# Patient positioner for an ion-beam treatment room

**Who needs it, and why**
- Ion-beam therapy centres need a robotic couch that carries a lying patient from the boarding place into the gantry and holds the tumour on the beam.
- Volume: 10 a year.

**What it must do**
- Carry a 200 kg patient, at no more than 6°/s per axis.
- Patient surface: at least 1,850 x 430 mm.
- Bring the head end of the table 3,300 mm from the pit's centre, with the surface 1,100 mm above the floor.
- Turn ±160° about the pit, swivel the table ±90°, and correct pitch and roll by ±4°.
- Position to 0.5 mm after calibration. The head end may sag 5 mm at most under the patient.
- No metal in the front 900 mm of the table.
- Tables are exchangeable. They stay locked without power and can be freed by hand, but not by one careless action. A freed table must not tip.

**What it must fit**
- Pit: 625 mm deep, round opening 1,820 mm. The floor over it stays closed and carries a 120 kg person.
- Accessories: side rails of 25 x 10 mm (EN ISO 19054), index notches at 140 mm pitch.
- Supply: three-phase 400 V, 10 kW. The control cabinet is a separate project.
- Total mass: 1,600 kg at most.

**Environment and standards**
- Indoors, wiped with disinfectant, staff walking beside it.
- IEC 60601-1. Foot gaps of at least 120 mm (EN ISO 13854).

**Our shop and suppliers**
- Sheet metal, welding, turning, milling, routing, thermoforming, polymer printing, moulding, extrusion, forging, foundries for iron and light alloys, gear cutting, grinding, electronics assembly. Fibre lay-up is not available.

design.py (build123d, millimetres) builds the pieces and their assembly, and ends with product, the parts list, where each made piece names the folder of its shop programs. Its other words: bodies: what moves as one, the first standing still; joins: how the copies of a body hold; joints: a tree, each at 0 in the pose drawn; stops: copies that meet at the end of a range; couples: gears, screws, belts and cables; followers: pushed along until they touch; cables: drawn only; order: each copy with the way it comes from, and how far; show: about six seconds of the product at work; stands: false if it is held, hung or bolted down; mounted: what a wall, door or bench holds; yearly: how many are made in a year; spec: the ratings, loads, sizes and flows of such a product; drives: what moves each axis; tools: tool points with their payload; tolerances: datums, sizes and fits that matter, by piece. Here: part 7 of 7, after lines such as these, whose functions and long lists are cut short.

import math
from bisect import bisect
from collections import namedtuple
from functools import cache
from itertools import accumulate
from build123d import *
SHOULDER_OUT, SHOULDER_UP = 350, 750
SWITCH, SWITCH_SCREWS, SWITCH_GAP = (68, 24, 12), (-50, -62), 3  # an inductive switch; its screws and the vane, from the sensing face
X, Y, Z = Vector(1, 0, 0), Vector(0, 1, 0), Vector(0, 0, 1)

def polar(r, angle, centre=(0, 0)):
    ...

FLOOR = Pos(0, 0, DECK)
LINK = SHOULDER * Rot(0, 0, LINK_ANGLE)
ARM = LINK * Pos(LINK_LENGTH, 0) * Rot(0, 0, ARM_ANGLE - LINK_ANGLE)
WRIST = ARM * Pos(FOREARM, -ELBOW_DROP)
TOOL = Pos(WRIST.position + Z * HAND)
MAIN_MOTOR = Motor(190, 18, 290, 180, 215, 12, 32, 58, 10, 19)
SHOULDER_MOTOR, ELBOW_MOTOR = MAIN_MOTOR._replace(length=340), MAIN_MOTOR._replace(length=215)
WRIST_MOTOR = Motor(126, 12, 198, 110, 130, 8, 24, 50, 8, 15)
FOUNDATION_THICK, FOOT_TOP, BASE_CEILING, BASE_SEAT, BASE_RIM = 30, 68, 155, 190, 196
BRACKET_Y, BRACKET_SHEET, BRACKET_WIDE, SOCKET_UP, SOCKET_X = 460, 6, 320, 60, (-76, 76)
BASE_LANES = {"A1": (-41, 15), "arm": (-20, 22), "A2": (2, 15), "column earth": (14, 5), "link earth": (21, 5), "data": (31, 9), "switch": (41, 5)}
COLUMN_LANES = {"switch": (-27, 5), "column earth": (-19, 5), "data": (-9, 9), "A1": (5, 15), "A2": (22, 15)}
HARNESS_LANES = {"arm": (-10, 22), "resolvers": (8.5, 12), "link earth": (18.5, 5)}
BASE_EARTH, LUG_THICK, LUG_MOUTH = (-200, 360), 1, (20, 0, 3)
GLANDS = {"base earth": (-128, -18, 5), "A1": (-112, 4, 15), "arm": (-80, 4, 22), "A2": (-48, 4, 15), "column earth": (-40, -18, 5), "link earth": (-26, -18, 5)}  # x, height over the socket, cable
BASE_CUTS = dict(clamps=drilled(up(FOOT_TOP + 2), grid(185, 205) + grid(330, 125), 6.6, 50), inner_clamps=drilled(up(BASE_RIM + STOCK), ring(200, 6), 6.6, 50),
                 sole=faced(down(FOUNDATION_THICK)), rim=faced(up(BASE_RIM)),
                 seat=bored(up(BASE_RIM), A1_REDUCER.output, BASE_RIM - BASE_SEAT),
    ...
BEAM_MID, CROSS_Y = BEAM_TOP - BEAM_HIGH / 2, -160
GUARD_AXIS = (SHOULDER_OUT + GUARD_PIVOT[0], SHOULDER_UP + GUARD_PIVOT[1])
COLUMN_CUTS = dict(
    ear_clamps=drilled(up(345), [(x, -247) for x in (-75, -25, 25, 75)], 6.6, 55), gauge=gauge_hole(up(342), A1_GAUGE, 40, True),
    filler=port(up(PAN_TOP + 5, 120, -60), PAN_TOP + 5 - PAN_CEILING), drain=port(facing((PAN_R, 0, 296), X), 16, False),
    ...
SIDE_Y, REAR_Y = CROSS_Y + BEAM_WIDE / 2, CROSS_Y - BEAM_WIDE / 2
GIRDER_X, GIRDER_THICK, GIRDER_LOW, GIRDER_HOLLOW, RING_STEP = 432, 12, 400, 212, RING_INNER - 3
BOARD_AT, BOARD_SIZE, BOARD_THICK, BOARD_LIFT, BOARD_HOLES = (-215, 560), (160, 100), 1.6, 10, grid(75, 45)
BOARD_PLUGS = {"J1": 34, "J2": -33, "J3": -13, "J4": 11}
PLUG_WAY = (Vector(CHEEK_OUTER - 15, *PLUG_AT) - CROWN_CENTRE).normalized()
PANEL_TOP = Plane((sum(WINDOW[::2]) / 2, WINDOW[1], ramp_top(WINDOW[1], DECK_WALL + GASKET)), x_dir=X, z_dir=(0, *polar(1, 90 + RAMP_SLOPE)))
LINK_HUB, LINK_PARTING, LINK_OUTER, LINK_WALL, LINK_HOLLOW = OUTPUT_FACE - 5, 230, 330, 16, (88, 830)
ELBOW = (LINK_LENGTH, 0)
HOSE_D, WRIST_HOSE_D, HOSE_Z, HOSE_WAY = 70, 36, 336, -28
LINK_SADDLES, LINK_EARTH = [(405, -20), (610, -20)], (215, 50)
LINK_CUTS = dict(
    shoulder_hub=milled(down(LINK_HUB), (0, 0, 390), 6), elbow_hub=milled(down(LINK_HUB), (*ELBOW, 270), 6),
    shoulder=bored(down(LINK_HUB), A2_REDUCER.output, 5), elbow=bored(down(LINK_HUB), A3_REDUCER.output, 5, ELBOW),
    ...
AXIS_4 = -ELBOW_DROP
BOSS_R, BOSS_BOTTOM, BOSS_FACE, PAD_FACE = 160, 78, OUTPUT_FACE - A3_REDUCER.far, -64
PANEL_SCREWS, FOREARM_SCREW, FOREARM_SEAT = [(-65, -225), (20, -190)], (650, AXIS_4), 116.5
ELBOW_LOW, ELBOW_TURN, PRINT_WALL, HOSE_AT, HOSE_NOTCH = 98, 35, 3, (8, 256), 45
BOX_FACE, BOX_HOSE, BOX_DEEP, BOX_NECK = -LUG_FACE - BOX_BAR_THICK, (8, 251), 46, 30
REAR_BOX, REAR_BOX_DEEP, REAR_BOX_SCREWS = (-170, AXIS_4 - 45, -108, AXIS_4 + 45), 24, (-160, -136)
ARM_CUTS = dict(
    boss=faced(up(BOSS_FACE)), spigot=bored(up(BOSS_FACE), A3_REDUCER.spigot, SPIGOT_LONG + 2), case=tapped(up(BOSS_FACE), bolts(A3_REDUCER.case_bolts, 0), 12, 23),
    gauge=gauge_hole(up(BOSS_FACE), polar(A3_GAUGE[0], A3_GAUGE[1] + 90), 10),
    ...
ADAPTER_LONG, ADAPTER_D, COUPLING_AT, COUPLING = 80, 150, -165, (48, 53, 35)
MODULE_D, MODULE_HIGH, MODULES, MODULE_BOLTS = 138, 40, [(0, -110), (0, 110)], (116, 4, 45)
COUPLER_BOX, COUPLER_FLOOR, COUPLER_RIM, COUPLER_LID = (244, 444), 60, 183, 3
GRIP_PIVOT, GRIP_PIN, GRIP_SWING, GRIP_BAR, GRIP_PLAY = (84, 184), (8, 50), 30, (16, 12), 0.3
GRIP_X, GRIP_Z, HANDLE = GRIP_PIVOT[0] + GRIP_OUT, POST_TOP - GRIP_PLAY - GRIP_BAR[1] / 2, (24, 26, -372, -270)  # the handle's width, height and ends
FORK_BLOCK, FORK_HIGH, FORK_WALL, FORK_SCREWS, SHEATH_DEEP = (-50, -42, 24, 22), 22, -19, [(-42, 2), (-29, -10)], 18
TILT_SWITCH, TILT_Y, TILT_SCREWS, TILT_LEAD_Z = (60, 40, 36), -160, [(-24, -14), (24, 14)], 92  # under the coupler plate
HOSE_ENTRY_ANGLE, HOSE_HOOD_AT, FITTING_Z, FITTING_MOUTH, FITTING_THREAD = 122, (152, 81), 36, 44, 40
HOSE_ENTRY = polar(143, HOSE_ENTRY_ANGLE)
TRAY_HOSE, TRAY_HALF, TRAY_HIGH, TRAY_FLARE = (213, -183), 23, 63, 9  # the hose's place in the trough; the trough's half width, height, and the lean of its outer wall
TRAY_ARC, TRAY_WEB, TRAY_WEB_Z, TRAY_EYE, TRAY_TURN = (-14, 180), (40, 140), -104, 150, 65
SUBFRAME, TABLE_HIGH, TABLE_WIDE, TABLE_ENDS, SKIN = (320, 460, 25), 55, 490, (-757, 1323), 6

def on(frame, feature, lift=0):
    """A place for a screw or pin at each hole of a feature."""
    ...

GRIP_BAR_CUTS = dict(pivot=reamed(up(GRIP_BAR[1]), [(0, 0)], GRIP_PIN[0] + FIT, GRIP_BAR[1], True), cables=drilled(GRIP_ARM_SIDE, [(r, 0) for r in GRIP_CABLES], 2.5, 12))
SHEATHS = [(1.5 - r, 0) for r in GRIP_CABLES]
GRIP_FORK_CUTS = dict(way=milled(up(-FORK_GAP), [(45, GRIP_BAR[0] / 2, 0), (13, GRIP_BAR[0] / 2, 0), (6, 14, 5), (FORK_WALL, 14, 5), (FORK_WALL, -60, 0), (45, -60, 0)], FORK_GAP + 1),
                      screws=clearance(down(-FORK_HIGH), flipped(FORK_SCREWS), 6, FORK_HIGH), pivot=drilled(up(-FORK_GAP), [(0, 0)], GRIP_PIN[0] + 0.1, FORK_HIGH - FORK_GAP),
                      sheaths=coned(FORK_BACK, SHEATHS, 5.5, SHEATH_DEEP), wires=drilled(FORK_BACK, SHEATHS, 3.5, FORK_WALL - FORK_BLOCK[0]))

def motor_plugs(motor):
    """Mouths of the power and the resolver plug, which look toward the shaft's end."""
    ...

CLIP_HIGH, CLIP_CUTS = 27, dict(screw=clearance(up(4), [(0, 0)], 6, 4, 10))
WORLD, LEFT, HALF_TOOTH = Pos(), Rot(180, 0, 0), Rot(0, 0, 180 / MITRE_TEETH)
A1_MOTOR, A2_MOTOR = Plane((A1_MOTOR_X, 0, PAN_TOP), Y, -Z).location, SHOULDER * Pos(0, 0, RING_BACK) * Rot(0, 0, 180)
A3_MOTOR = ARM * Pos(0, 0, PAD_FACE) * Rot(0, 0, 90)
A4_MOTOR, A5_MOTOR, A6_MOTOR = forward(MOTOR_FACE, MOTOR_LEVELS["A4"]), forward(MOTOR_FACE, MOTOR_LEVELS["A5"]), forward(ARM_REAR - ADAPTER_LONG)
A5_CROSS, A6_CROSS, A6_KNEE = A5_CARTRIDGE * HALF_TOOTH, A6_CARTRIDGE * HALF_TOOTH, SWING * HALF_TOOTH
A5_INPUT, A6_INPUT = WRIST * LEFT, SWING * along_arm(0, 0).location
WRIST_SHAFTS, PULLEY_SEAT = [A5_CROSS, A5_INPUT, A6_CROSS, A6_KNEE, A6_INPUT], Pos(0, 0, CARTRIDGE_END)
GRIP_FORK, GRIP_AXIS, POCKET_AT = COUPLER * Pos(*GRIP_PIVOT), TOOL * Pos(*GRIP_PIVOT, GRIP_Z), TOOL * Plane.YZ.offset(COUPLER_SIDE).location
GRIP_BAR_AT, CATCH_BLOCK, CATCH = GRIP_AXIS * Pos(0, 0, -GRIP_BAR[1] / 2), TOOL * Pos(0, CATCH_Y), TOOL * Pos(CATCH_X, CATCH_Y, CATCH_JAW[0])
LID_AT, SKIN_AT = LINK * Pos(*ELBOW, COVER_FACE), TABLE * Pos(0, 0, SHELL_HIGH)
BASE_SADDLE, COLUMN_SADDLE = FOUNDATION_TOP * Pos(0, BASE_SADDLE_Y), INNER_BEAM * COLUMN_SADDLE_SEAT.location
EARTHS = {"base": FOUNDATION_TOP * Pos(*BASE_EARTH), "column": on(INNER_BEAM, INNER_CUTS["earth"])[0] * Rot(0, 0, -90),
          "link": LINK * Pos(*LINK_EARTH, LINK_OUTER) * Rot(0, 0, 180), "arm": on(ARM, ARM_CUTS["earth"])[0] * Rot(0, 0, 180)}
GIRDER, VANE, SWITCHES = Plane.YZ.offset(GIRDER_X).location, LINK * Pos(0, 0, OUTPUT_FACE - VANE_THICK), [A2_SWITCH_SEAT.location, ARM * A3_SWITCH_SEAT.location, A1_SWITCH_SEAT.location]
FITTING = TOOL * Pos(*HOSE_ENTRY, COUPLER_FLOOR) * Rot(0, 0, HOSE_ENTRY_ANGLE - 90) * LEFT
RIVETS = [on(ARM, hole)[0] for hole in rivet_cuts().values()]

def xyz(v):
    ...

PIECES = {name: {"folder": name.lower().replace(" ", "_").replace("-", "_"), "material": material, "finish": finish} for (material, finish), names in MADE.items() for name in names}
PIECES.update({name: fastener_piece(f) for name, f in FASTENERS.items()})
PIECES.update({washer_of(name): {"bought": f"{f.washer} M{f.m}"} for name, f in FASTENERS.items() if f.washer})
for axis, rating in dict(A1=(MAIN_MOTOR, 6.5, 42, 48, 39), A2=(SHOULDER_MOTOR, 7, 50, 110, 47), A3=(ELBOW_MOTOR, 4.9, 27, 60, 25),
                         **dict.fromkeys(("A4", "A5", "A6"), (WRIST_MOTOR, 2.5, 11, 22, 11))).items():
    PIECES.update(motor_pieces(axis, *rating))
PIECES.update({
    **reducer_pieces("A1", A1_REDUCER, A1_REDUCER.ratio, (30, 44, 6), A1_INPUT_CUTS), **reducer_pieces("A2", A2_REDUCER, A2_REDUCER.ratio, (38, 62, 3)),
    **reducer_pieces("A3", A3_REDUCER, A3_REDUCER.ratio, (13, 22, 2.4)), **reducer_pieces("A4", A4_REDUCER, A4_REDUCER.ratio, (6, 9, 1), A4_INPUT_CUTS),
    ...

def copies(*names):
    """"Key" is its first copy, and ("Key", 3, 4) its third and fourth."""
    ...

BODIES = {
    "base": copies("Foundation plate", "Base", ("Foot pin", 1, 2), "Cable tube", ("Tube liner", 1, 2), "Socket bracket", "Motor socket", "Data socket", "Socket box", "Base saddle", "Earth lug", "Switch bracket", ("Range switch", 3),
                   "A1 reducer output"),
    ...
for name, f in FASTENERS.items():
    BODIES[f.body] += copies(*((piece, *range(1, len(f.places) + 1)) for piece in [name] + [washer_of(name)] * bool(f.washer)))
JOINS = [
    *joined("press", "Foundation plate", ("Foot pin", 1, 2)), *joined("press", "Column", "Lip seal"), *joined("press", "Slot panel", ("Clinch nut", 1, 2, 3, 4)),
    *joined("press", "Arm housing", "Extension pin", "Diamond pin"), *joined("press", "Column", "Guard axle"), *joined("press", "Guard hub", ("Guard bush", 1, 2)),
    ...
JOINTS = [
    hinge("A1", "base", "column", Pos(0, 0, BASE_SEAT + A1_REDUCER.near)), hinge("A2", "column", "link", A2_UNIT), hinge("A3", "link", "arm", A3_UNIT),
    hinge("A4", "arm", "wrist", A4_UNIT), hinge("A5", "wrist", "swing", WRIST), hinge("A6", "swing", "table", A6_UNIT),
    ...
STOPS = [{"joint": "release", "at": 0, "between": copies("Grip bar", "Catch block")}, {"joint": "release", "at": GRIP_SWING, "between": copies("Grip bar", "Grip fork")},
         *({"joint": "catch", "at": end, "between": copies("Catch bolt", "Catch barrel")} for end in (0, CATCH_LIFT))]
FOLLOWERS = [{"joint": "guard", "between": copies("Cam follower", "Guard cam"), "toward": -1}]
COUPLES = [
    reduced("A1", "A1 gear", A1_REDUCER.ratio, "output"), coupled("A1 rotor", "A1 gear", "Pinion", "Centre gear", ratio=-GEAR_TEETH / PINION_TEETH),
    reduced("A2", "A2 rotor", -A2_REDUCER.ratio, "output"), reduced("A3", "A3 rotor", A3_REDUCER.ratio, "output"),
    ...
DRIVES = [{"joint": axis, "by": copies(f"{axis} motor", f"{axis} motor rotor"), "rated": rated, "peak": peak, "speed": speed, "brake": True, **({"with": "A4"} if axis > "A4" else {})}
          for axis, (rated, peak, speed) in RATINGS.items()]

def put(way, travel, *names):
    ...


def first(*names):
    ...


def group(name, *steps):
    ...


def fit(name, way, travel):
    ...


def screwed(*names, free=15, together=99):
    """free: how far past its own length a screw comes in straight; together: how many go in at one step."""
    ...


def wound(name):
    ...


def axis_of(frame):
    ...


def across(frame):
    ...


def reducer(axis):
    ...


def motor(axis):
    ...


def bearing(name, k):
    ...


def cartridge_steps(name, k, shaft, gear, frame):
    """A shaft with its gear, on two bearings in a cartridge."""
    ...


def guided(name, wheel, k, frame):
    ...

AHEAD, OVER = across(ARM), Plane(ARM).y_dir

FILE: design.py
ORDER = [s for step in (
    first("Foundation plate"), screwed("Levelling screw"), put(Z, 30, ("Foot pin", 1, 2)),
    group("A1 unit", first(*reducer("A1")), put(Z, 20, "Centre gear"), screwed("Gear screw")),
    group("pedestal", first("Column"), screwed("Column plug"), put(X, 50, "Guard axle"), put(-Z, 120, "Lip seal"), fit("A1 unit", -Z, 120), screwed("A1 case screw"), put(-Z, 40, "Base"), screwed("A1 output screw"),
          put(-Z, 360, "Cable tube"), screwed("Tube screw"), put(-Z, 30, "Tube liner"), put(Z, 30, ("Tube liner", 2))),
    group("inlet", first("Socket bracket"), put(Y, 40, "Motor socket", "Data socket"), screwed("Socket screw"), put(-Y, 30, "Socket box"), screwed("Socket box screw")),
    fit("pedestal", Z, 40), screwed("Foot bolt"), fit("inlet", Z, 10), put(Z, 20, "Switch bracket"), screwed("Bracket screw"),
    put(Z, 20, ("Range switch", 3)), screwed("A1 switch screw"),
    put(Z, 20, "Base saddle", "Earth lug"), screwed("Base saddle screw", "Base earth screw"),
    put(X, 200, *reducer("A2")), screwed("A2 case screw"), put(Z, 20, ("Deck post", 1, 2)),
    group("guard", first("Guard hub"), put(-X, 20, "Guard arm"), put(X, 60, ("Guard arm", 2)), put(X, 20, "Guard lever"), put(-X, 40, "Guard bush"), put(X, 40, ("Guard bush", 2)),
          put(Y, 40, "Guard roller"), screwed("Guard roller screw"), put(Y + Z, 60, "Slot guard"), screwed("Guard screw"), put(Y, 10, "Guard pad")),
    put(X, 260, "Guard collar"), screwed("Guard collar set screw"), fit("guard", X, 260),
    group("deck frame", first("Cross beam"), put(Y, 20, "Inner beam", ("Side beam", 1, 2)), put(-Y, 20, ("Rear beam", 1, 2), ("Seam beam", 1, 2)), put(Y, 20, "Front beam"), put(-X, 20, "Slot beam"),
          put(Y, 20, "Nose beam", "Slot girder"), put(Y, 20, "Sill")),
    fit("deck frame", Z, 600), screwed("Post screw", "Beam screw with thread lock", free=50), put(-Z, 140, "Axle shim"), screwed("Axle screw"), put(-X, 20, "Range switch"), screwed("A2 switch screw"),
    put(Y, 20, ("Harness saddle", 1, 2)), put(X, 20, "Column saddle", ("Earth lug", 2)), screwed("Beam saddle screw", "Column saddle screw", "Beam earth screw"), put(Z, 420, "Left deck plate"),
    put(-X, 70, *motor("A2")), screwed("A2 motor screw", "Board spacer"), put(Z, 20, "Resolver board"), screwed("Board screw"), put(Z, 30, "Board cover"), screwed("Board cover screw"),
    group("A1 drive", first(*motor("A1")), put(-Z, 60, "Pinion"), screwed("Pinion set screw")), fit("A1 drive", Z, 340), screwed("A1 motor screw"),
    group("link arm", first("Link arm"), put(-X, 20, ("Stop boss", 1, 2)), screwed("Stop boss screw", free=25),
          put(-X, 140, "Inner link cover"), screwed("Inner cover screw"), put(-X, 20, "Range vane"), screwed("Vane screw")),
    [{"put": ["@link arm"], "path": [[20, 0, 0], [0, -200, 500]]}], screwed("A2 output screw", free=110, together=1), screwed("Lid spacer", "Cover spacer"),
    put(X, 20, ("Harness saddle", 3, 4), ("Earth lug", 3), "Hose holder"), screwed("Link saddle screw", "Link earth screw", "Holder screw"), put(X, 120, "Link cover"), screwed("Link cover screw"),
    [{"put": copies("Cam follower"), "path": [[-11, 0, 0], [0, 0, -260], [600, 0, 0]]}], put(X, 90, ("Cam post", 1, 2, 3)), put(X, 50, "Guard cam"), screwed("Cam screw"),
    put(X, 900, "Right deck plate"), *(put(polar(1, 90 * k - 45), 80, ("Deck ring", k)) for k in range(1, 5)), screwed("Left deck screw", "Right deck screw"),
    *(put(Z, 10, ("Rim strip", k)) for k in range(1, 5)), put(Z, 10, "Deck seal"),
    group("panel", first("Slot panel"), put(-PANEL_TOP.z_dir, 10, ("Clinch nut", 1, 2, 3, 4)), put(-Z, 170, ("Panel rib", 1, 2, 3))),
    fit("panel", -Y, 300), screwed("Panel screw"), put(Z, 10, "Panel bar"), screwed("Bar screw"), put(Z, 10, ("Panel trim", 1, 2), ("Panel block", 1, 2)), put(-Y, 900, "Ramp cover"),
    group("cheek", first("Cheek cover"), put(-X, 10, "Cheek trim")), fit("cheek", Z, 400),
    group("spine", first("Spine cover"), put(X, 10, "Spine trim")), fit("spine", Z, 420), put(Z, 420, "Hump cover"), screwed("Pedestal screw"), put(PLUG_WAY, 20, "Blanking plug"),
    group("A5 tube", first("A5 drive tube"), put(-AHEAD, 280, "Inner bush"), put(AHEAD, 280, ("Inner bush", 2)), put(-AHEAD, 20, "Inner needle bearing"), put(AHEAD, 20, "Tube seal"),
          put(AHEAD, 70, "Gear spacer"), put(-X, 10, ("Tube key", 4)), put(AHEAD, 40, "A5 driver gear"), screwed("A5 driver set screw")),
    group("nose", first("Nose cartridge"), put(-AHEAD, 20, *bearing("Shaft", 7))),
    group("A6 line", first("A6 drive shaft"), put(-X, 10, ("Key", 11)), put(AHEAD, 50, ("Mitre gear", 2)), fit("nose", AHEAD, 30), screwed("A6 driver set screw"),
          put(AHEAD, 30, "Shaft end washer"), screwed("Shaft end screw"), put(AHEAD, 20, "End cap")),
    group("A4 line", first("A4 drive tube"), put(-AHEAD, 30, "Outer needle bearing"), put(AHEAD, 230, ("Outer needle bearing", 2)), put(-X, 10, ("Tube key", 1, 2)),
          put(AHEAD, 100, *reducer("A4")), screwed("A4 input set screw"), put(-AHEAD, 1020, "Forearm extension"), screwed("A4 case screw")),
    cartridge_steps("A5 cross", 1, 1, 1, A5_CROSS), cartridge_steps("A6 cross", 2, 3, 3, A6_CROSS), cartridge_steps("A6 knee", 3, 4, 4, A6_KNEE),
    group("A5 unit", first(("Wrist shaft", 2)), put(across(A5_INPUT), 10, ("Key", 3)), put(X, 100, *reducer("A5")), screwed("A5 input set screw"), put(-X, 70, ("Shaft seal", 4))),
    group("A6 unit", first(("Wrist shaft", 5)), put(across(A6_INPUT), 10, ("Key", 9, 10)), put(Z, 100, *reducer("A6")), screwed("A6 input set screw"),
          put(-Z, 40, ("Mitre gear", 5)), screwed("A6 input gear set screw"), put(Z, 20, "Output cap")),
    group("swing", first("Swing body"), screwed("Swing plug"), fit("A6 unit", Z, 140), screwed("A6 case screw"), fit("A5 unit", -X, 90), screwed("A5 case screw"), fit("A6 knee", X, 90), screwed("Knee screw")),
    group("right cheek", first("Right fork cheek"), put(-X, 20, *bearing("Trunnion", 1))),
    guided("A4 motor wheel", "Motor pulley", 1, A4_MOTOR), guided("A5 motor wheel", ("Motor pulley", 2), 2, A5_MOTOR),
    guided("A5 cross wheel", "Wrist pulley", 3, A5_CROSS), guided("A6 cross wheel", ("Wrist pulley", 3), 4, A6_CROSS),
    group("wrist", first("Wrist housing"), screwed("Wrist plug"), put(-AHEAD, 20, *bearing("Tube", 2)), fit("A5 tube", AHEAD, 1300), put(-AHEAD, 1100, "Set collar"), screwed("Collar set screw"),
          fit("A6 line", AHEAD, 1320), screwed("Nose screw"), fit("A4 line", -AHEAD, 1120), screwed("A4 output screw", free=180), put(-X, 10, ("Tube key", 3), "Coupling key"),
          fit("A5 cross", -X, 90), fit("A6 cross", X, 90), screwed("Cartridge screw"),
          put(X, 20, "Fork pin"), put(-X, 20, ("Fork pin", 2)), put(-X, 70, "Left fork cheek"), screwed("Left fork screw"), fit("swing", X, 90), screwed("A5 output screw"), fit("right cheek", X, 70), screwed("Right fork screw"),
          *(put(across(WRIST_SHAFTS[k]), 10, ("Key", 2 * k + 2)) for k in range(4)),
          fit("A5 cross wheel", -X, 40), fit("A6 cross wheel", X, 40), put(-X, 40, ("Wrist pulley", 2)), put(X, 40, ("Wrist pulley", 4)),
          screwed("A5 cross pulley set screw", "A5 input pulley set screw", "A6 cross pulley set screw", "A6 knee pulley set screw", free=24),
          put(X, 20, "Tension roller"), put(-X, 20, ("Tension roller", 2)), screwed("Roller screw"), wound("A5 wrist belt"), wound("A6 wrist belt")),
    group("A4 drive", first(*motor("A4")), put(AHEAD, 90, "Motor plate"), screwed("A4 motor screw"), fit("A4 motor wheel", AHEAD, 50), screwed("A4 motor pulley set screw")),
    group("A5 drive", first(*motor("A5")), put(AHEAD, 90, ("Motor plate", 2)), screwed("A5 motor screw"), fit("A5 motor wheel", AHEAD, 80), screwed("A5 motor pulley set screw")),
    group("A6 drive", first(*motor("A6")), put(AHEAD, 50, "Coupling"), screwed("Coupling motor set screw")),
    group("arm", first("Arm housing"), put(X, 260, *reducer("A3")), screwed("A3 case screw"), put(AHEAD, 20, "Extension pin", "Diamond pin"), fit("wrist", AHEAD, 1100), screwed("Extension screw", together=1),
          put(-AHEAD, 130, "A4 pulley"), screwed("A4 pulley set screw"), put(-AHEAD, 90, "A5 pulley"), screwed("A5 pulley set screw"),
          fit("A4 drive", -AHEAD, 80), wound("A4 motor belt"), screwed("A4 plate screw"), fit("A5 drive", -AHEAD, 80), wound("A5 motor belt"), screwed("A5 plate screw"),
          put(-AHEAD, 40, *bearing("Tube", 1)), put(-AHEAD, 40, "Motor adapter"), fit("A6 drive", -AHEAD, 80), screwed("A6 motor screw"),
          put(-X, 70, *motor("A3")), screwed("A3 motor screw", "Short hood spacer", "Long hood spacer", "Top spacer"),
          put(-X, 20, "Box bar", "Rear junction box", ("Earth lug", 4)), screwed("Box bar screw", "Rear box screw", "Arm earth screw"),
          put(OVER, 60, "Elbow junction box"), screwed("Elbow box screw"),
          put(X, 220, "Right arm shell"), put(X, 10, "Elbow trim"), put(axis_of(SWITCHES[1]), 20, ("Range switch", 2)), screwed("A3 switch screw"),
          put(-X, 420, "Left arm shell"), put(-X, 20, "Hose clip"), screwed("Shell screw", "Forearm screw", "Clip screw", "Corner screw"),
          put(-AHEAD, 20, "Rear stop block"), put(AHEAD, 20, "Front stop block"), screwed("Stop screw", free=120), screwed("Stop bar screw"), put(-OVER, 20, ("Buffer", 1, 2)),
          *(put(way, 130, ("Wrist collar", k)) + put(way, 260, ("Wrist cover", k)) for k, way in ((1, OVER), (2, -OVER))), screwed("Wrist cover screw", free=25)),
    fit("arm", -X, 60), screwed("A3 output screw", "A3 outer screw", free=80), put(X, 20, "Link lid"), screwed("Lid screw"), put(-X, 20, "Lid nut washer"), put(-X, 20, "Lid nut"),
    group("hood", first("Motor hood"), put(X, 10, "Upper hood facing", "Lower hood facing"), put(-X, 10, ("Upper hood facing", 2), ("Lower hood facing", 2)),
          *(put(axis_of(place), 15, ("Hood rivet", k + 1)) for k, place in enumerate(RIVETS))),
    fit("hood", -AHEAD, 230), screwed("Hood screw"), put(-X, 300, "Motor cap"), screwed("Cap screw"), put(OVER, 240, "Elbow cover"), screwed("Elbow cover screw", free=70),
    put(OVER, 10, "Forearm seal"), wound("Wrist trim"), wound(("Wrist trim", 2)), put(OVER, 20, "Wrist bead"), put(X, 20, "Wrist boss"), put(-X, 20, ("Wrist boss", 2)),
    group("tray", first("Hose tray"), put(-Z, 70, "Tray wing")), fit("tray", Z, 260), screwed("Tray screw"), wound("Sleeve trim"),
    put(Z, 120, "Tool flange"), screwed("Flange screw", free=25), put(Z, 20, "Flange pin"), put(Z, 80, "Adapter post"), put(Z, 20, "Post pin"),
    group("coupler tub", first("Coupler cover"), put(-Z, 20, "Hose fitting"), put(Z, 20, "Fitting nut")),
    group("grip", first("Grip bar"), put(-Y, 110, "Release grip")),
    group("coupler", first("Coupler plate"), put(-Z, 80, "Guide sleeve"), put(-Z, 20, "Grip fork", "Tilt switch"), screwed("Grip fork screw", "Tilt switch screw", "Coupler spacer"), fit("coupler tub", -Z, 140), screwed("Coupler cover screw"),
          put(X, 40, "Hose hood", "Grip pocket", "Catch block"), screwed("Pocket screw", "Catch screw", free=35),
          [{"put": ["@grip"], "path": [[0, -3, 0], [80, 0, 0]]}], put(Z, 60, "Grip pin"), put(Z, 30, "Catch barrel", "Catch bolt")),
    fit("coupler", Z, 70), screwed("Coupler screw"), put(Z, 50, ("Clamping module", 1), ("Pull stud", 1)), put(Z, 50, ("Clamping module", 2), "Sword stud"), screwed("Module screw"),
    put(Z, 20, "Coupler lid"), put(Z, 20, "Table subframe"), screwed("Stud screw"), put(Z, 140, "Guide pin"), screwed("Guide pin screw"), put(Z, 10, ("Table spacer", *range(1, 7))),
    group("table top", first("Table shell"), put(Z, 60, "Lower skin"), put(Z, 60, ("Table beam", 1, 2), "Table core"), put(Z, 60, ("Table core", 2)), put(Z, 20, "Table skin"),
          put(-Z, 20, "Keel block"), put(-Z, 60, "Keel core"), put(-Z, 60, ("Keel web", 1, 2)), put(-Z, 20, "Keel skin"),
          *(put(way, 100, ("Rail stand-off", 3 * k - 2, 3 * k - 1, 3 * k)) + put(way, 20, ("Side rail", k), ("Head rail", k)) for k, way in ((1, -X), (2, X))), screwed("Rail screw")),
    fit("table top", Z, 80), screwed("Keel screw"), screwed("Table screw", free=4, together=3),  # the release bar is held out of the driver's way
) for s in step]


def at(body_name, frame, *points, bend=None):
    return [(body_name, (frame * Pos(*p)).position, bend) for p in points]


def cable(d, finish, *runs):
    """Straight runs from corner to corner, with bends of 3.2 diameters' radius, or that of the harness which the cable lies beside."""
    corners = [c for run in runs for c in run]
    ways = [(b[1] - a[1]).normalized() for a, b in zip(corners, corners[1:])]
    through = [[corners[0][0], xyz(corners[0][1]), xyz(ways[0])]]
    for (body_name, p, bend), a, b in zip(corners[1:], ways, ways[1:]):
        reach = max((bend or 3.2 * d) * math.tan(math.radians(a.get_angle(b)) / 2), 4)
        through += [[body_name, xyz(p - a * reach), xyz(a)], [body_name, xyz(p + b * reach), xyz(b)]]
    return {"d": d, "finish": finish, "through": through + [[corners[-1][0], xyz(corners[-1][1]), xyz(ways[-1])]]}


def hose(d, *runs):
    """A smooth curve through its points; where they have no body, it hangs free."""
    points = [p for run in runs for p in run]
    curve = Edge.make_spline([p for _, p, _ in points])
    return {"d": d, "finish": "#5b6b86 rubber", "through": [[b, xyz(p), xyz(curve.tangent_at(curve.param_at_point(p)))] for b, p, _ in points if b]}


def plug(body_name, frame, unit, k, lead):
    """The straight way into a motor's power (0) or resolver (1) plug."""
    mouth = motor_plugs(unit)[k]
    return at(body_name, frame, mouth + Z * lead, mouth)


def from_socket(name):
    """From the back of a socket's insert: through its gland, or straight from the data socket, which carries 24 V only."""
    x, rise, _ = GLANDS.get(name) or (SOCKET_X[1] + 2 * (BASE_LANES[name][0] - BASE_LANES["data"][0]), 0, 0)
    back, z = BRACKET_Y + BRACKET_SHEET - 18, FOUNDATION_THICK + SOCKET_UP + rise
    return at("base", WORLD, (x, back, z), (x, back - 72, z))


def riser(lane, x, y):
    """From a socket under the saddle, through the tunnel of the base, and up the tube in the A1 reducer, where it hangs free and twists."""
    side, d = BASE_LANES[lane]
    low = FOUNDATION_THICK + d / 2
    return from_socket(lane) + at("base", WORLD, (side, 312, low), (side, 150, low), (x, y, low), (x + 1, y, 170)) + at("column", WORLD, (x + 1, y, 390))


def clamped(lane):
    """Up under the column's saddle, which takes the cable's twist and weight off its plug."""
    side, d = COLUMN_LANES[lane]
    return at("column", COLUMN_SADDLE, (side, -30, d / 2), (side, 10, d / 2))


def to_board(socket, x):
    """Under the A2 motor to a plug on the resolver board."""
    y = BOARD_PLUGS[socket]
    return at("column", FLOOR, (x, 215, 15), (x, 455, 15), (x, BOARD_AT[1] + y, 18), (BOARD_AT[0] + BOARD_SIZE[0] / 2, BOARD_AT[1] + y, 18))


def to_lug(body_name, lead=30):
    return at(body_name, EARTHS[body_name] * Pos(LUG_MOUTH), (lead, 0), (0, 0))


def to_switch(body_name, k):
    return at(body_name, SWITCHES[k], (-SWITCH[0] - 22, 0, 4), (-SWITCH[0], 0, 4))


def to_link(lane, x):
    """From x on under the saddles of the cross beam, up into the cheek, and across on the A2 axis, about which it twists."""
    side, d = HARNESS_LANES[lane]
    y, z, bend = SIDE_Y + d / 2, BEAM_MID - side, 3.2 * HARNESS_LANES["arm"][1]
    return (at("column", WORLD, (x, y, z)) + at("column", WORLD, (490, y, z), (490, 80 + side, z), (490, 80 + side, SHOULDER_UP - side), (500, SHOULDER_OUT, SHOULDER_UP - side), bend=bend)
            + at("link", LINK, (0, side, LINK_OUTER + d / 2), bend=bend))


def up_the_arm(lane, finish, *runs):
    """Goes on under the saddles of the link, and through the elbow hose to the junction box."""
    side, d = HARNESS_LANES[lane]
    y, z, aside = LINK_SADDLES[0][1] + side, LINK_OUTER + d / 2, Plane(HOSE_START).y_dir * side
    way = cable(d, finish, *runs, at("link", LINK, (330, y, z), (680, y, z)), at("link", HOSE_START, (-90, side, 0), (0, side, 0)))
    way["through"] += [[body_name, xyz(Vector(p) + aside), heading] for body_name, p, heading in ELBOW_HOSE["through"][1:]]
    return way


def wrist_leads(frame):
    """From the rear junction box to both plugs of a wrist motor."""
    rear, low, _, high = REAR_BOX
    leads, z = [], -(ADAPTER_D + REAR_BOX_DEEP) / 2
    for mouth, colour in zip(motor_plugs(WRIST_MOTOR), (POWER, SIGNAL)):
        p = (ARM.inverse() * frame * Pos(mouth)).position
        u = rear + 0.3 * abs(p.Y - AXIS_4) - 30
        start = [(rear, p.Y, z), (rear - 30, p.Y, z), (p.X + 16, p.Y, p.Z)] if low < p.Y < high else [(u, high if p.Y > high else low, z), (u, p.Y, p.Z)]
        leads.append(cable(8, colour, at("arm", ARM, *start, p)))
    return leads

def bowden(k):
    """The wire from the release bar to its sheath, and the sheath round the left of the coupler plate to a module."""
    nipple, step = on(GRIP_BAR_AT, GRIP_BAR_CUTS["cables"])[k], on(GRIP_FORK, GRIP_FORK_CUTS["sheaths"], -SHEATH_DEEP)[k]
    y, side = GRIP_PIVOT[1] + SHEATHS[k][0], MODULES[1 - k][1] - 14
    run = [(20, y, GRIP_Z), (LEAD_X, y, GRIP_Z - 8 * k), (LEAD_X, side, GRIP_Z - 8 * k)]
    return [cable(1.5, "steel", at("release", nipple, (0, 0, 0)), at("table", step, (0, 0, 0))),
            cable(5, "black rubber", at("table", step, (0, 0, 0)), at("table", TOOL, *run, (LEAD_X, side, LEAD_Z), (-math.sqrt(MODULE_D ** 2 / 4 - 14 ** 2), side, LEAD_Z), bend=26))]


def inside(way, d, finish):
    return dict(way, d=d, finish=finish)


# Supply, from the cabinet, which is left out with its mains switch, fuses, six amplifiers, contactors and stop circuit (three-phase 400 V, 10 kVA):
#   motor socket: six amplifier outputs, 400 V; A1 to A3 25 A (40 A at the amplifiers' limit) on 4 x 6 mm2, A4 to A6 8 A (18 A) on 4 x 1.5 mm2;
#                 six brake outputs, 24 V 2 A, and six thermistor inputs, as screened pairs in the motor cables; 24 V 2 A for the coupler's release, and its
#                 locked signal, as two more pairs in the arm harness, two pairs for the range switch of A3, and one for the tilt switch. Earth runs in each cable to its motor's case, in a wire
#                 of 6 mm2 each to a bare spot on foundation, deck frame and link, and in the arm harness to one on the arm. The socket box shuts in the terminals.
#   data socket:  24 V 1 A and RS-485 for the resolver board (J1); 24 V and two safe inputs each for the range switches of A1 and A2.
# A1, A2 motor and brake: a cable each from the motor socket. A3 to A6: the arm harness, through the elbow hose to the elbow junction box;
#   from there two leads to the A3 motor, one to its range switch, and a trunk that parts in the rear junction box into two leads for each wrist motor.
# A1, A2 resolver: a cable each to J2 and J3 of the board. A3 to A6: one bundle to J4, beside the arm harness.
# Clamping modules: from the elbow junction box a cable in the wrist hose to the plug in the hose fitting, and a lead each; their locked switches are in series.
#   The tilt switch has a lead from the same plug. It shares the 24 V of the locked switches and the 0 V of the release, so that six poles do.
#   Without power the springs keep the table locked, and the release bar frees it.
# The room's stop button opens the cabinet's contactors: the amplifiers and the brake outputs drop, and the brakes close.
# The tilt switch lies in that stop circuit while anyone is in the room; the amplifiers then also hold every axis to 6 degrees a second.
# The three range switches always lie in it, whatever the controller does: past WORK_LIMIT they run off their vanes, and that of A1 off the column's rim,
#   before the link nears the deck, the elbow hose is taut or the cables through A1 are wrung.
#   A key in the cabinet bridges them for service, with the room empty and the hose off. The wrist hose carries 24 V only and has a break-away plug at either end:
#   past the limits of A4 or A6 it pulls one, and the lost locked signal stops the drives.
# The cables through A1 are made for a twist of 360 degrees a metre each way, and hang free between the saddles of base and column.
POWER, SIGNAL, EARTH = "#d9691e rubber", "#565b63 rubber", "#8fb21e rubber"
HOSE_START, BOX_BACK, CLIP_Z = LINK * Pos(*ELBOW, HOSE_Z) * Rot(0, 0, HOSE_WAY), BOX_FACE - BOX_DEEP, -FOREARM_SEAT - 3 - CLIP_HIGH
BOX_FRONT, LEAD_X, LEAD_Z, FITTING_PLUG = BOX_HOSE[0] + HOSE_D / 2 + 5, -108, 168, (20, 0, COUPLER_FLOOR - FITTING_Z)
ELBOW_HOSE = hose(HOSE_D, at("link", HOSE_START, (0, 0, 0), (22, 0, 0), (44, 0, 0)),
                  at(None, ARM, (-44, 78, 335), (-68, 146, 331), (-62, 229, 301)), at("arm", ARM, (-36, 282, 220), (-5, 277, 142), (*HOSE_AT, 76), (*BOX_HOSE, 25), (*BOX_HOSE, -4)))
# The wrist hose slides in its clip, and the bight before it gives what A4 needs. Its loop (radius, angle, height) rolls along the tray by half of A6's turn.
HOSE_LOOP = [(214, 42, -175), (220, 29, -143), (222, 22, -95), (212, 21, -39), (188, 28, 12), (167, 45, 39), (163, 66, 39), (158, 84, FITTING_Z)]
WRIST_HOSE = hose(WRIST_HOSE_D, at("arm", ARM, (BOX_FRONT, 200, -38), (100, 188, -48), (200, 121, -100), (262, 36, -138), (305, -62, -148), (365, -128, -148), (445, -146, -147), (540, -108, -147),
                                   (605, -66, CLIP_Z), (FOREARM_SCREW[0], AXIS_4, CLIP_Z), (700, -52, CLIP_Z - 1)),
                  at("wrist", WRIST, (-370, 8, -172), (-250, 40, -202), (-100, 54, -212)),
                  at("swing", TOOL, *((*polar(TRAY_HOSE[0], a), TRAY_HOSE[1]) for a in range(TRAY_ARC[1], 89, -15))),
                  at("table", TOOL, *((*polar(TRAY_HOSE[0], a), TRAY_HOSE[1]) for a in (74, 57)), *((*polar(r, a), z) for r, a, z in HOSE_LOOP)),
                  at("table", FITTING, (FITTING_MOUTH, *FITTING_PLUG[1:]), FITTING_PLUG))
CABLES = [
    cable(15, POWER, riser("A1", -29, 11), clamped("A1"), at("column", WORLD, (-4.5, 43, 680), (-60, 135, 680), (-130, 210, 680), (-130, 210, 428)), plug("column", A1_MOTOR, MAIN_MOTOR, 0, 50)),
    cable(15, POWER, riser("A2", 4, 27), clamped("A2"), at("column", WORLD, (-4.5, 60, 590), (22, 70, 660), (18, 86, 730), (-58, 112, 730)), plug("column", A2_MOTOR, SHOULDER_MOTOR, 0, 52)),
    up_the_arm("arm", POWER, riser("arm", -10, -16), at("column", WORLD, (-9, -16, 500)), to_link("arm", 170)),
    cable(9, SIGNAL, riser("data", 28, 18), clamped("data"), at("column", WORLD, (-7.5, 29, 705), (-40, 110, 705), (-40, 175, 640)), to_board("J1", -50)),
    cable(5, SIGNAL, riser("switch", 34, -2), clamped("switch"), at("column", WORLD, (-9.5, 11, 600), (GIRDER_X - 6, 11, 600), (GIRDER_X - 6, 90, GUARD_AXIS[1])), to_switch("column", 0)),
    cable(5, SIGNAL, at("base", WORLD, (112, BRACKET_Y + BRACKET_SHEET - 18, 90), (112, 376, 90)), at("base", SWITCHES[2], (-105, 0, -183), (-105, 0, 4), (-SWITCH[0], 0, 4))),
    cable(5, EARTH, from_socket("base earth"), to_lug("base")),
    cable(5, EARTH, riser("column earth", 14, -4), clamped("column earth"), to_lug("column", 8)),
    cable(5, EARTH, riser("link earth", 20, -24), at("column", WORLD, (21, -24, 440)), to_link("link earth", 170), to_lug("link")),
    cable(7, SIGNAL, plug("column", A1_MOTOR, MAIN_MOTOR, 1, 40)[::-1], at("column", WORLD, (-170, 165, 438), (-170, 165, 640), (-95, 165, 640)), to_board("J2", -95)),
    cable(7, SIGNAL, plug("column", A2_MOTOR, SHOULDER_MOTOR, 1, 30)[::-1], at("column", WORLD, (-80, 185, 770), (-80, 185, 640)), to_board("J3", -80)),
    up_the_arm("resolvers", SIGNAL, to_board("J4", -65)[::-1], at("column", WORLD, (-65, 150, 640), (-36, 95, 640), (-32, -10, 650), (30, -50, 650), (50, -80, 575)), to_link("resolvers", 110)),
    ELBOW_HOSE,
    cable(5, EARTH, at("arm", ARM, (BOX_FRONT, 177, -24), (65, 177, -24)), to_lug("arm")),
    cable(5, SIGNAL, to_switch("arm", 1)[::-1], at("arm", ARM, *((*polar(BOSS_R + 9, a), 100) for a in range(268, 140, -15)), (*polar(BOSS_R + 9, 128), 92), (-74, 165, 44), (-42, 186, 26),
                                                   (-44, 234, 12), (-56, 234, -34), (BOX_HOSE[0] - HOSE_D / 2 - 5, 234, -34))),
    *(cable(d, colour, at("arm", ARM, (u, 215, BOX_BACK), (u, 215, -112)), plug("arm", A3_MOTOR, ELBOW_MOTOR, k, 50)) for k, (d, colour, u) in enumerate(((15, POWER, -20), (7, SIGNAL, 20)))),
    cable(16, "black rubber", at("arm", ARM, (-22, 240, BOX_BACK), (-36, 230, -96), (-68, 140, -94), (-130, 122, -88), (-130, REAR_BOX[3], -87))),
    *(lead for frame in (A4_MOTOR, A5_MOTOR, A6_MOTOR) for lead in wrist_leads(frame)),
    WRIST_HOSE, inside(WRIST_HOSE, 7, SIGNAL),
    *(cable(5, SIGNAL, at("table", FITTING, FITTING_PLUG), at("table", TOOL, (*p, FITTING_Z), (*p, low), (-106, rise, low), (-106, rise, z), (-106, y, z), (-MODULE_D / 2, y, z)))
      for (_, y), rise, low, z, side in zip(MODULES, (186, 174), (84, 94), (LEAD_Z + 9, LEAD_Z), (4, -4)) for p in [polar(side, HOSE_ENTRY_ANGLE, HOSE_ENTRY)]),
    *(cable(5, SIGNAL, at("table", FITTING, FITTING_PLUG), at("table", TOOL, (*p, FITTING_Z), (*p, TILT_LEAD_Z), (-105, 75, TILT_LEAD_Z), (-105, TILT_Y, TILT_LEAD_Z), (-TILT_SWITCH[0] / 2, TILT_Y, TILT_LEAD_Z)))
      for p in [polar(5.5, HOSE_ENTRY_ANGLE + 90, HOSE_ENTRY)]),
    *bowden(0), *bowden(1),
]


def pose(lift, raise_arm, turn=0, swivel=0, roll=0, seconds=1.5):
    """The table stays level: A5 takes back what A2 and A3 turn."""
    return {"move": {"A1": turn, "A2": lift, "A3": raise_arm, "A4": roll, "A5": -lift - raise_arm, "A6": swivel}, "seconds": seconds}


def gauged(*bores):
    """Bores that take the spigot of a reducer or a large motor are measured on the machine, and finished to H8."""
    return {"features": [{"at": xyz(f.plane.from_local_coords((*f.spots[0], -f.depth / 2))), "d": f.d, "size": "H8"} for f in bores]}


TOLERANCES = {"Base": gauged(BASE_CUTS["seat"]), "Column": gauged(*(COLUMN_CUTS[name] for name in ("a1_spigot", "a2_spigot", "pilot", "a2_pilot"))),
              "Link arm": gauged(LINK_CUTS["shoulder"], LINK_CUTS["elbow"]), "Arm housing": gauged(ARM_CUTS["spigot"], ARM_CUTS["pilot"]),
              "together": [["Foundation plate", "Base"], ["Wrist housing", "Left fork cheek"], ["Wrist housing", "Right fork cheek"]]}
product = {
    "name": "Six-axis robotic patient positioner", "yearly": 10,
    "pieces": PIECES, "bodies": BODIES, "joins": JOINS, "joints": JOINTS, "stops": STOPS, "followers": FOLLOWERS, "couples": COUPLES, "drives": DRIVES,
    "tools": [{"on": "Table skin-1", "at": xyz((SKIN_AT * Pos(0, 250, SKIN)).position), "payload_kg": 200}],
    "cables": CABLES, "order": ORDER,
    "show": [pose(-76, 54, seconds=2), pose(-60, 50, 35, -70), pose(-40, 36, -20, 30, 4), pose(0, 0)],
    "tolerances": TOLERANCES,
    "stands": False, "mounted": copies("Foundation plate"),
    "spec": {"grams": 1400000, "volts": 400, "watts": 10000},
}
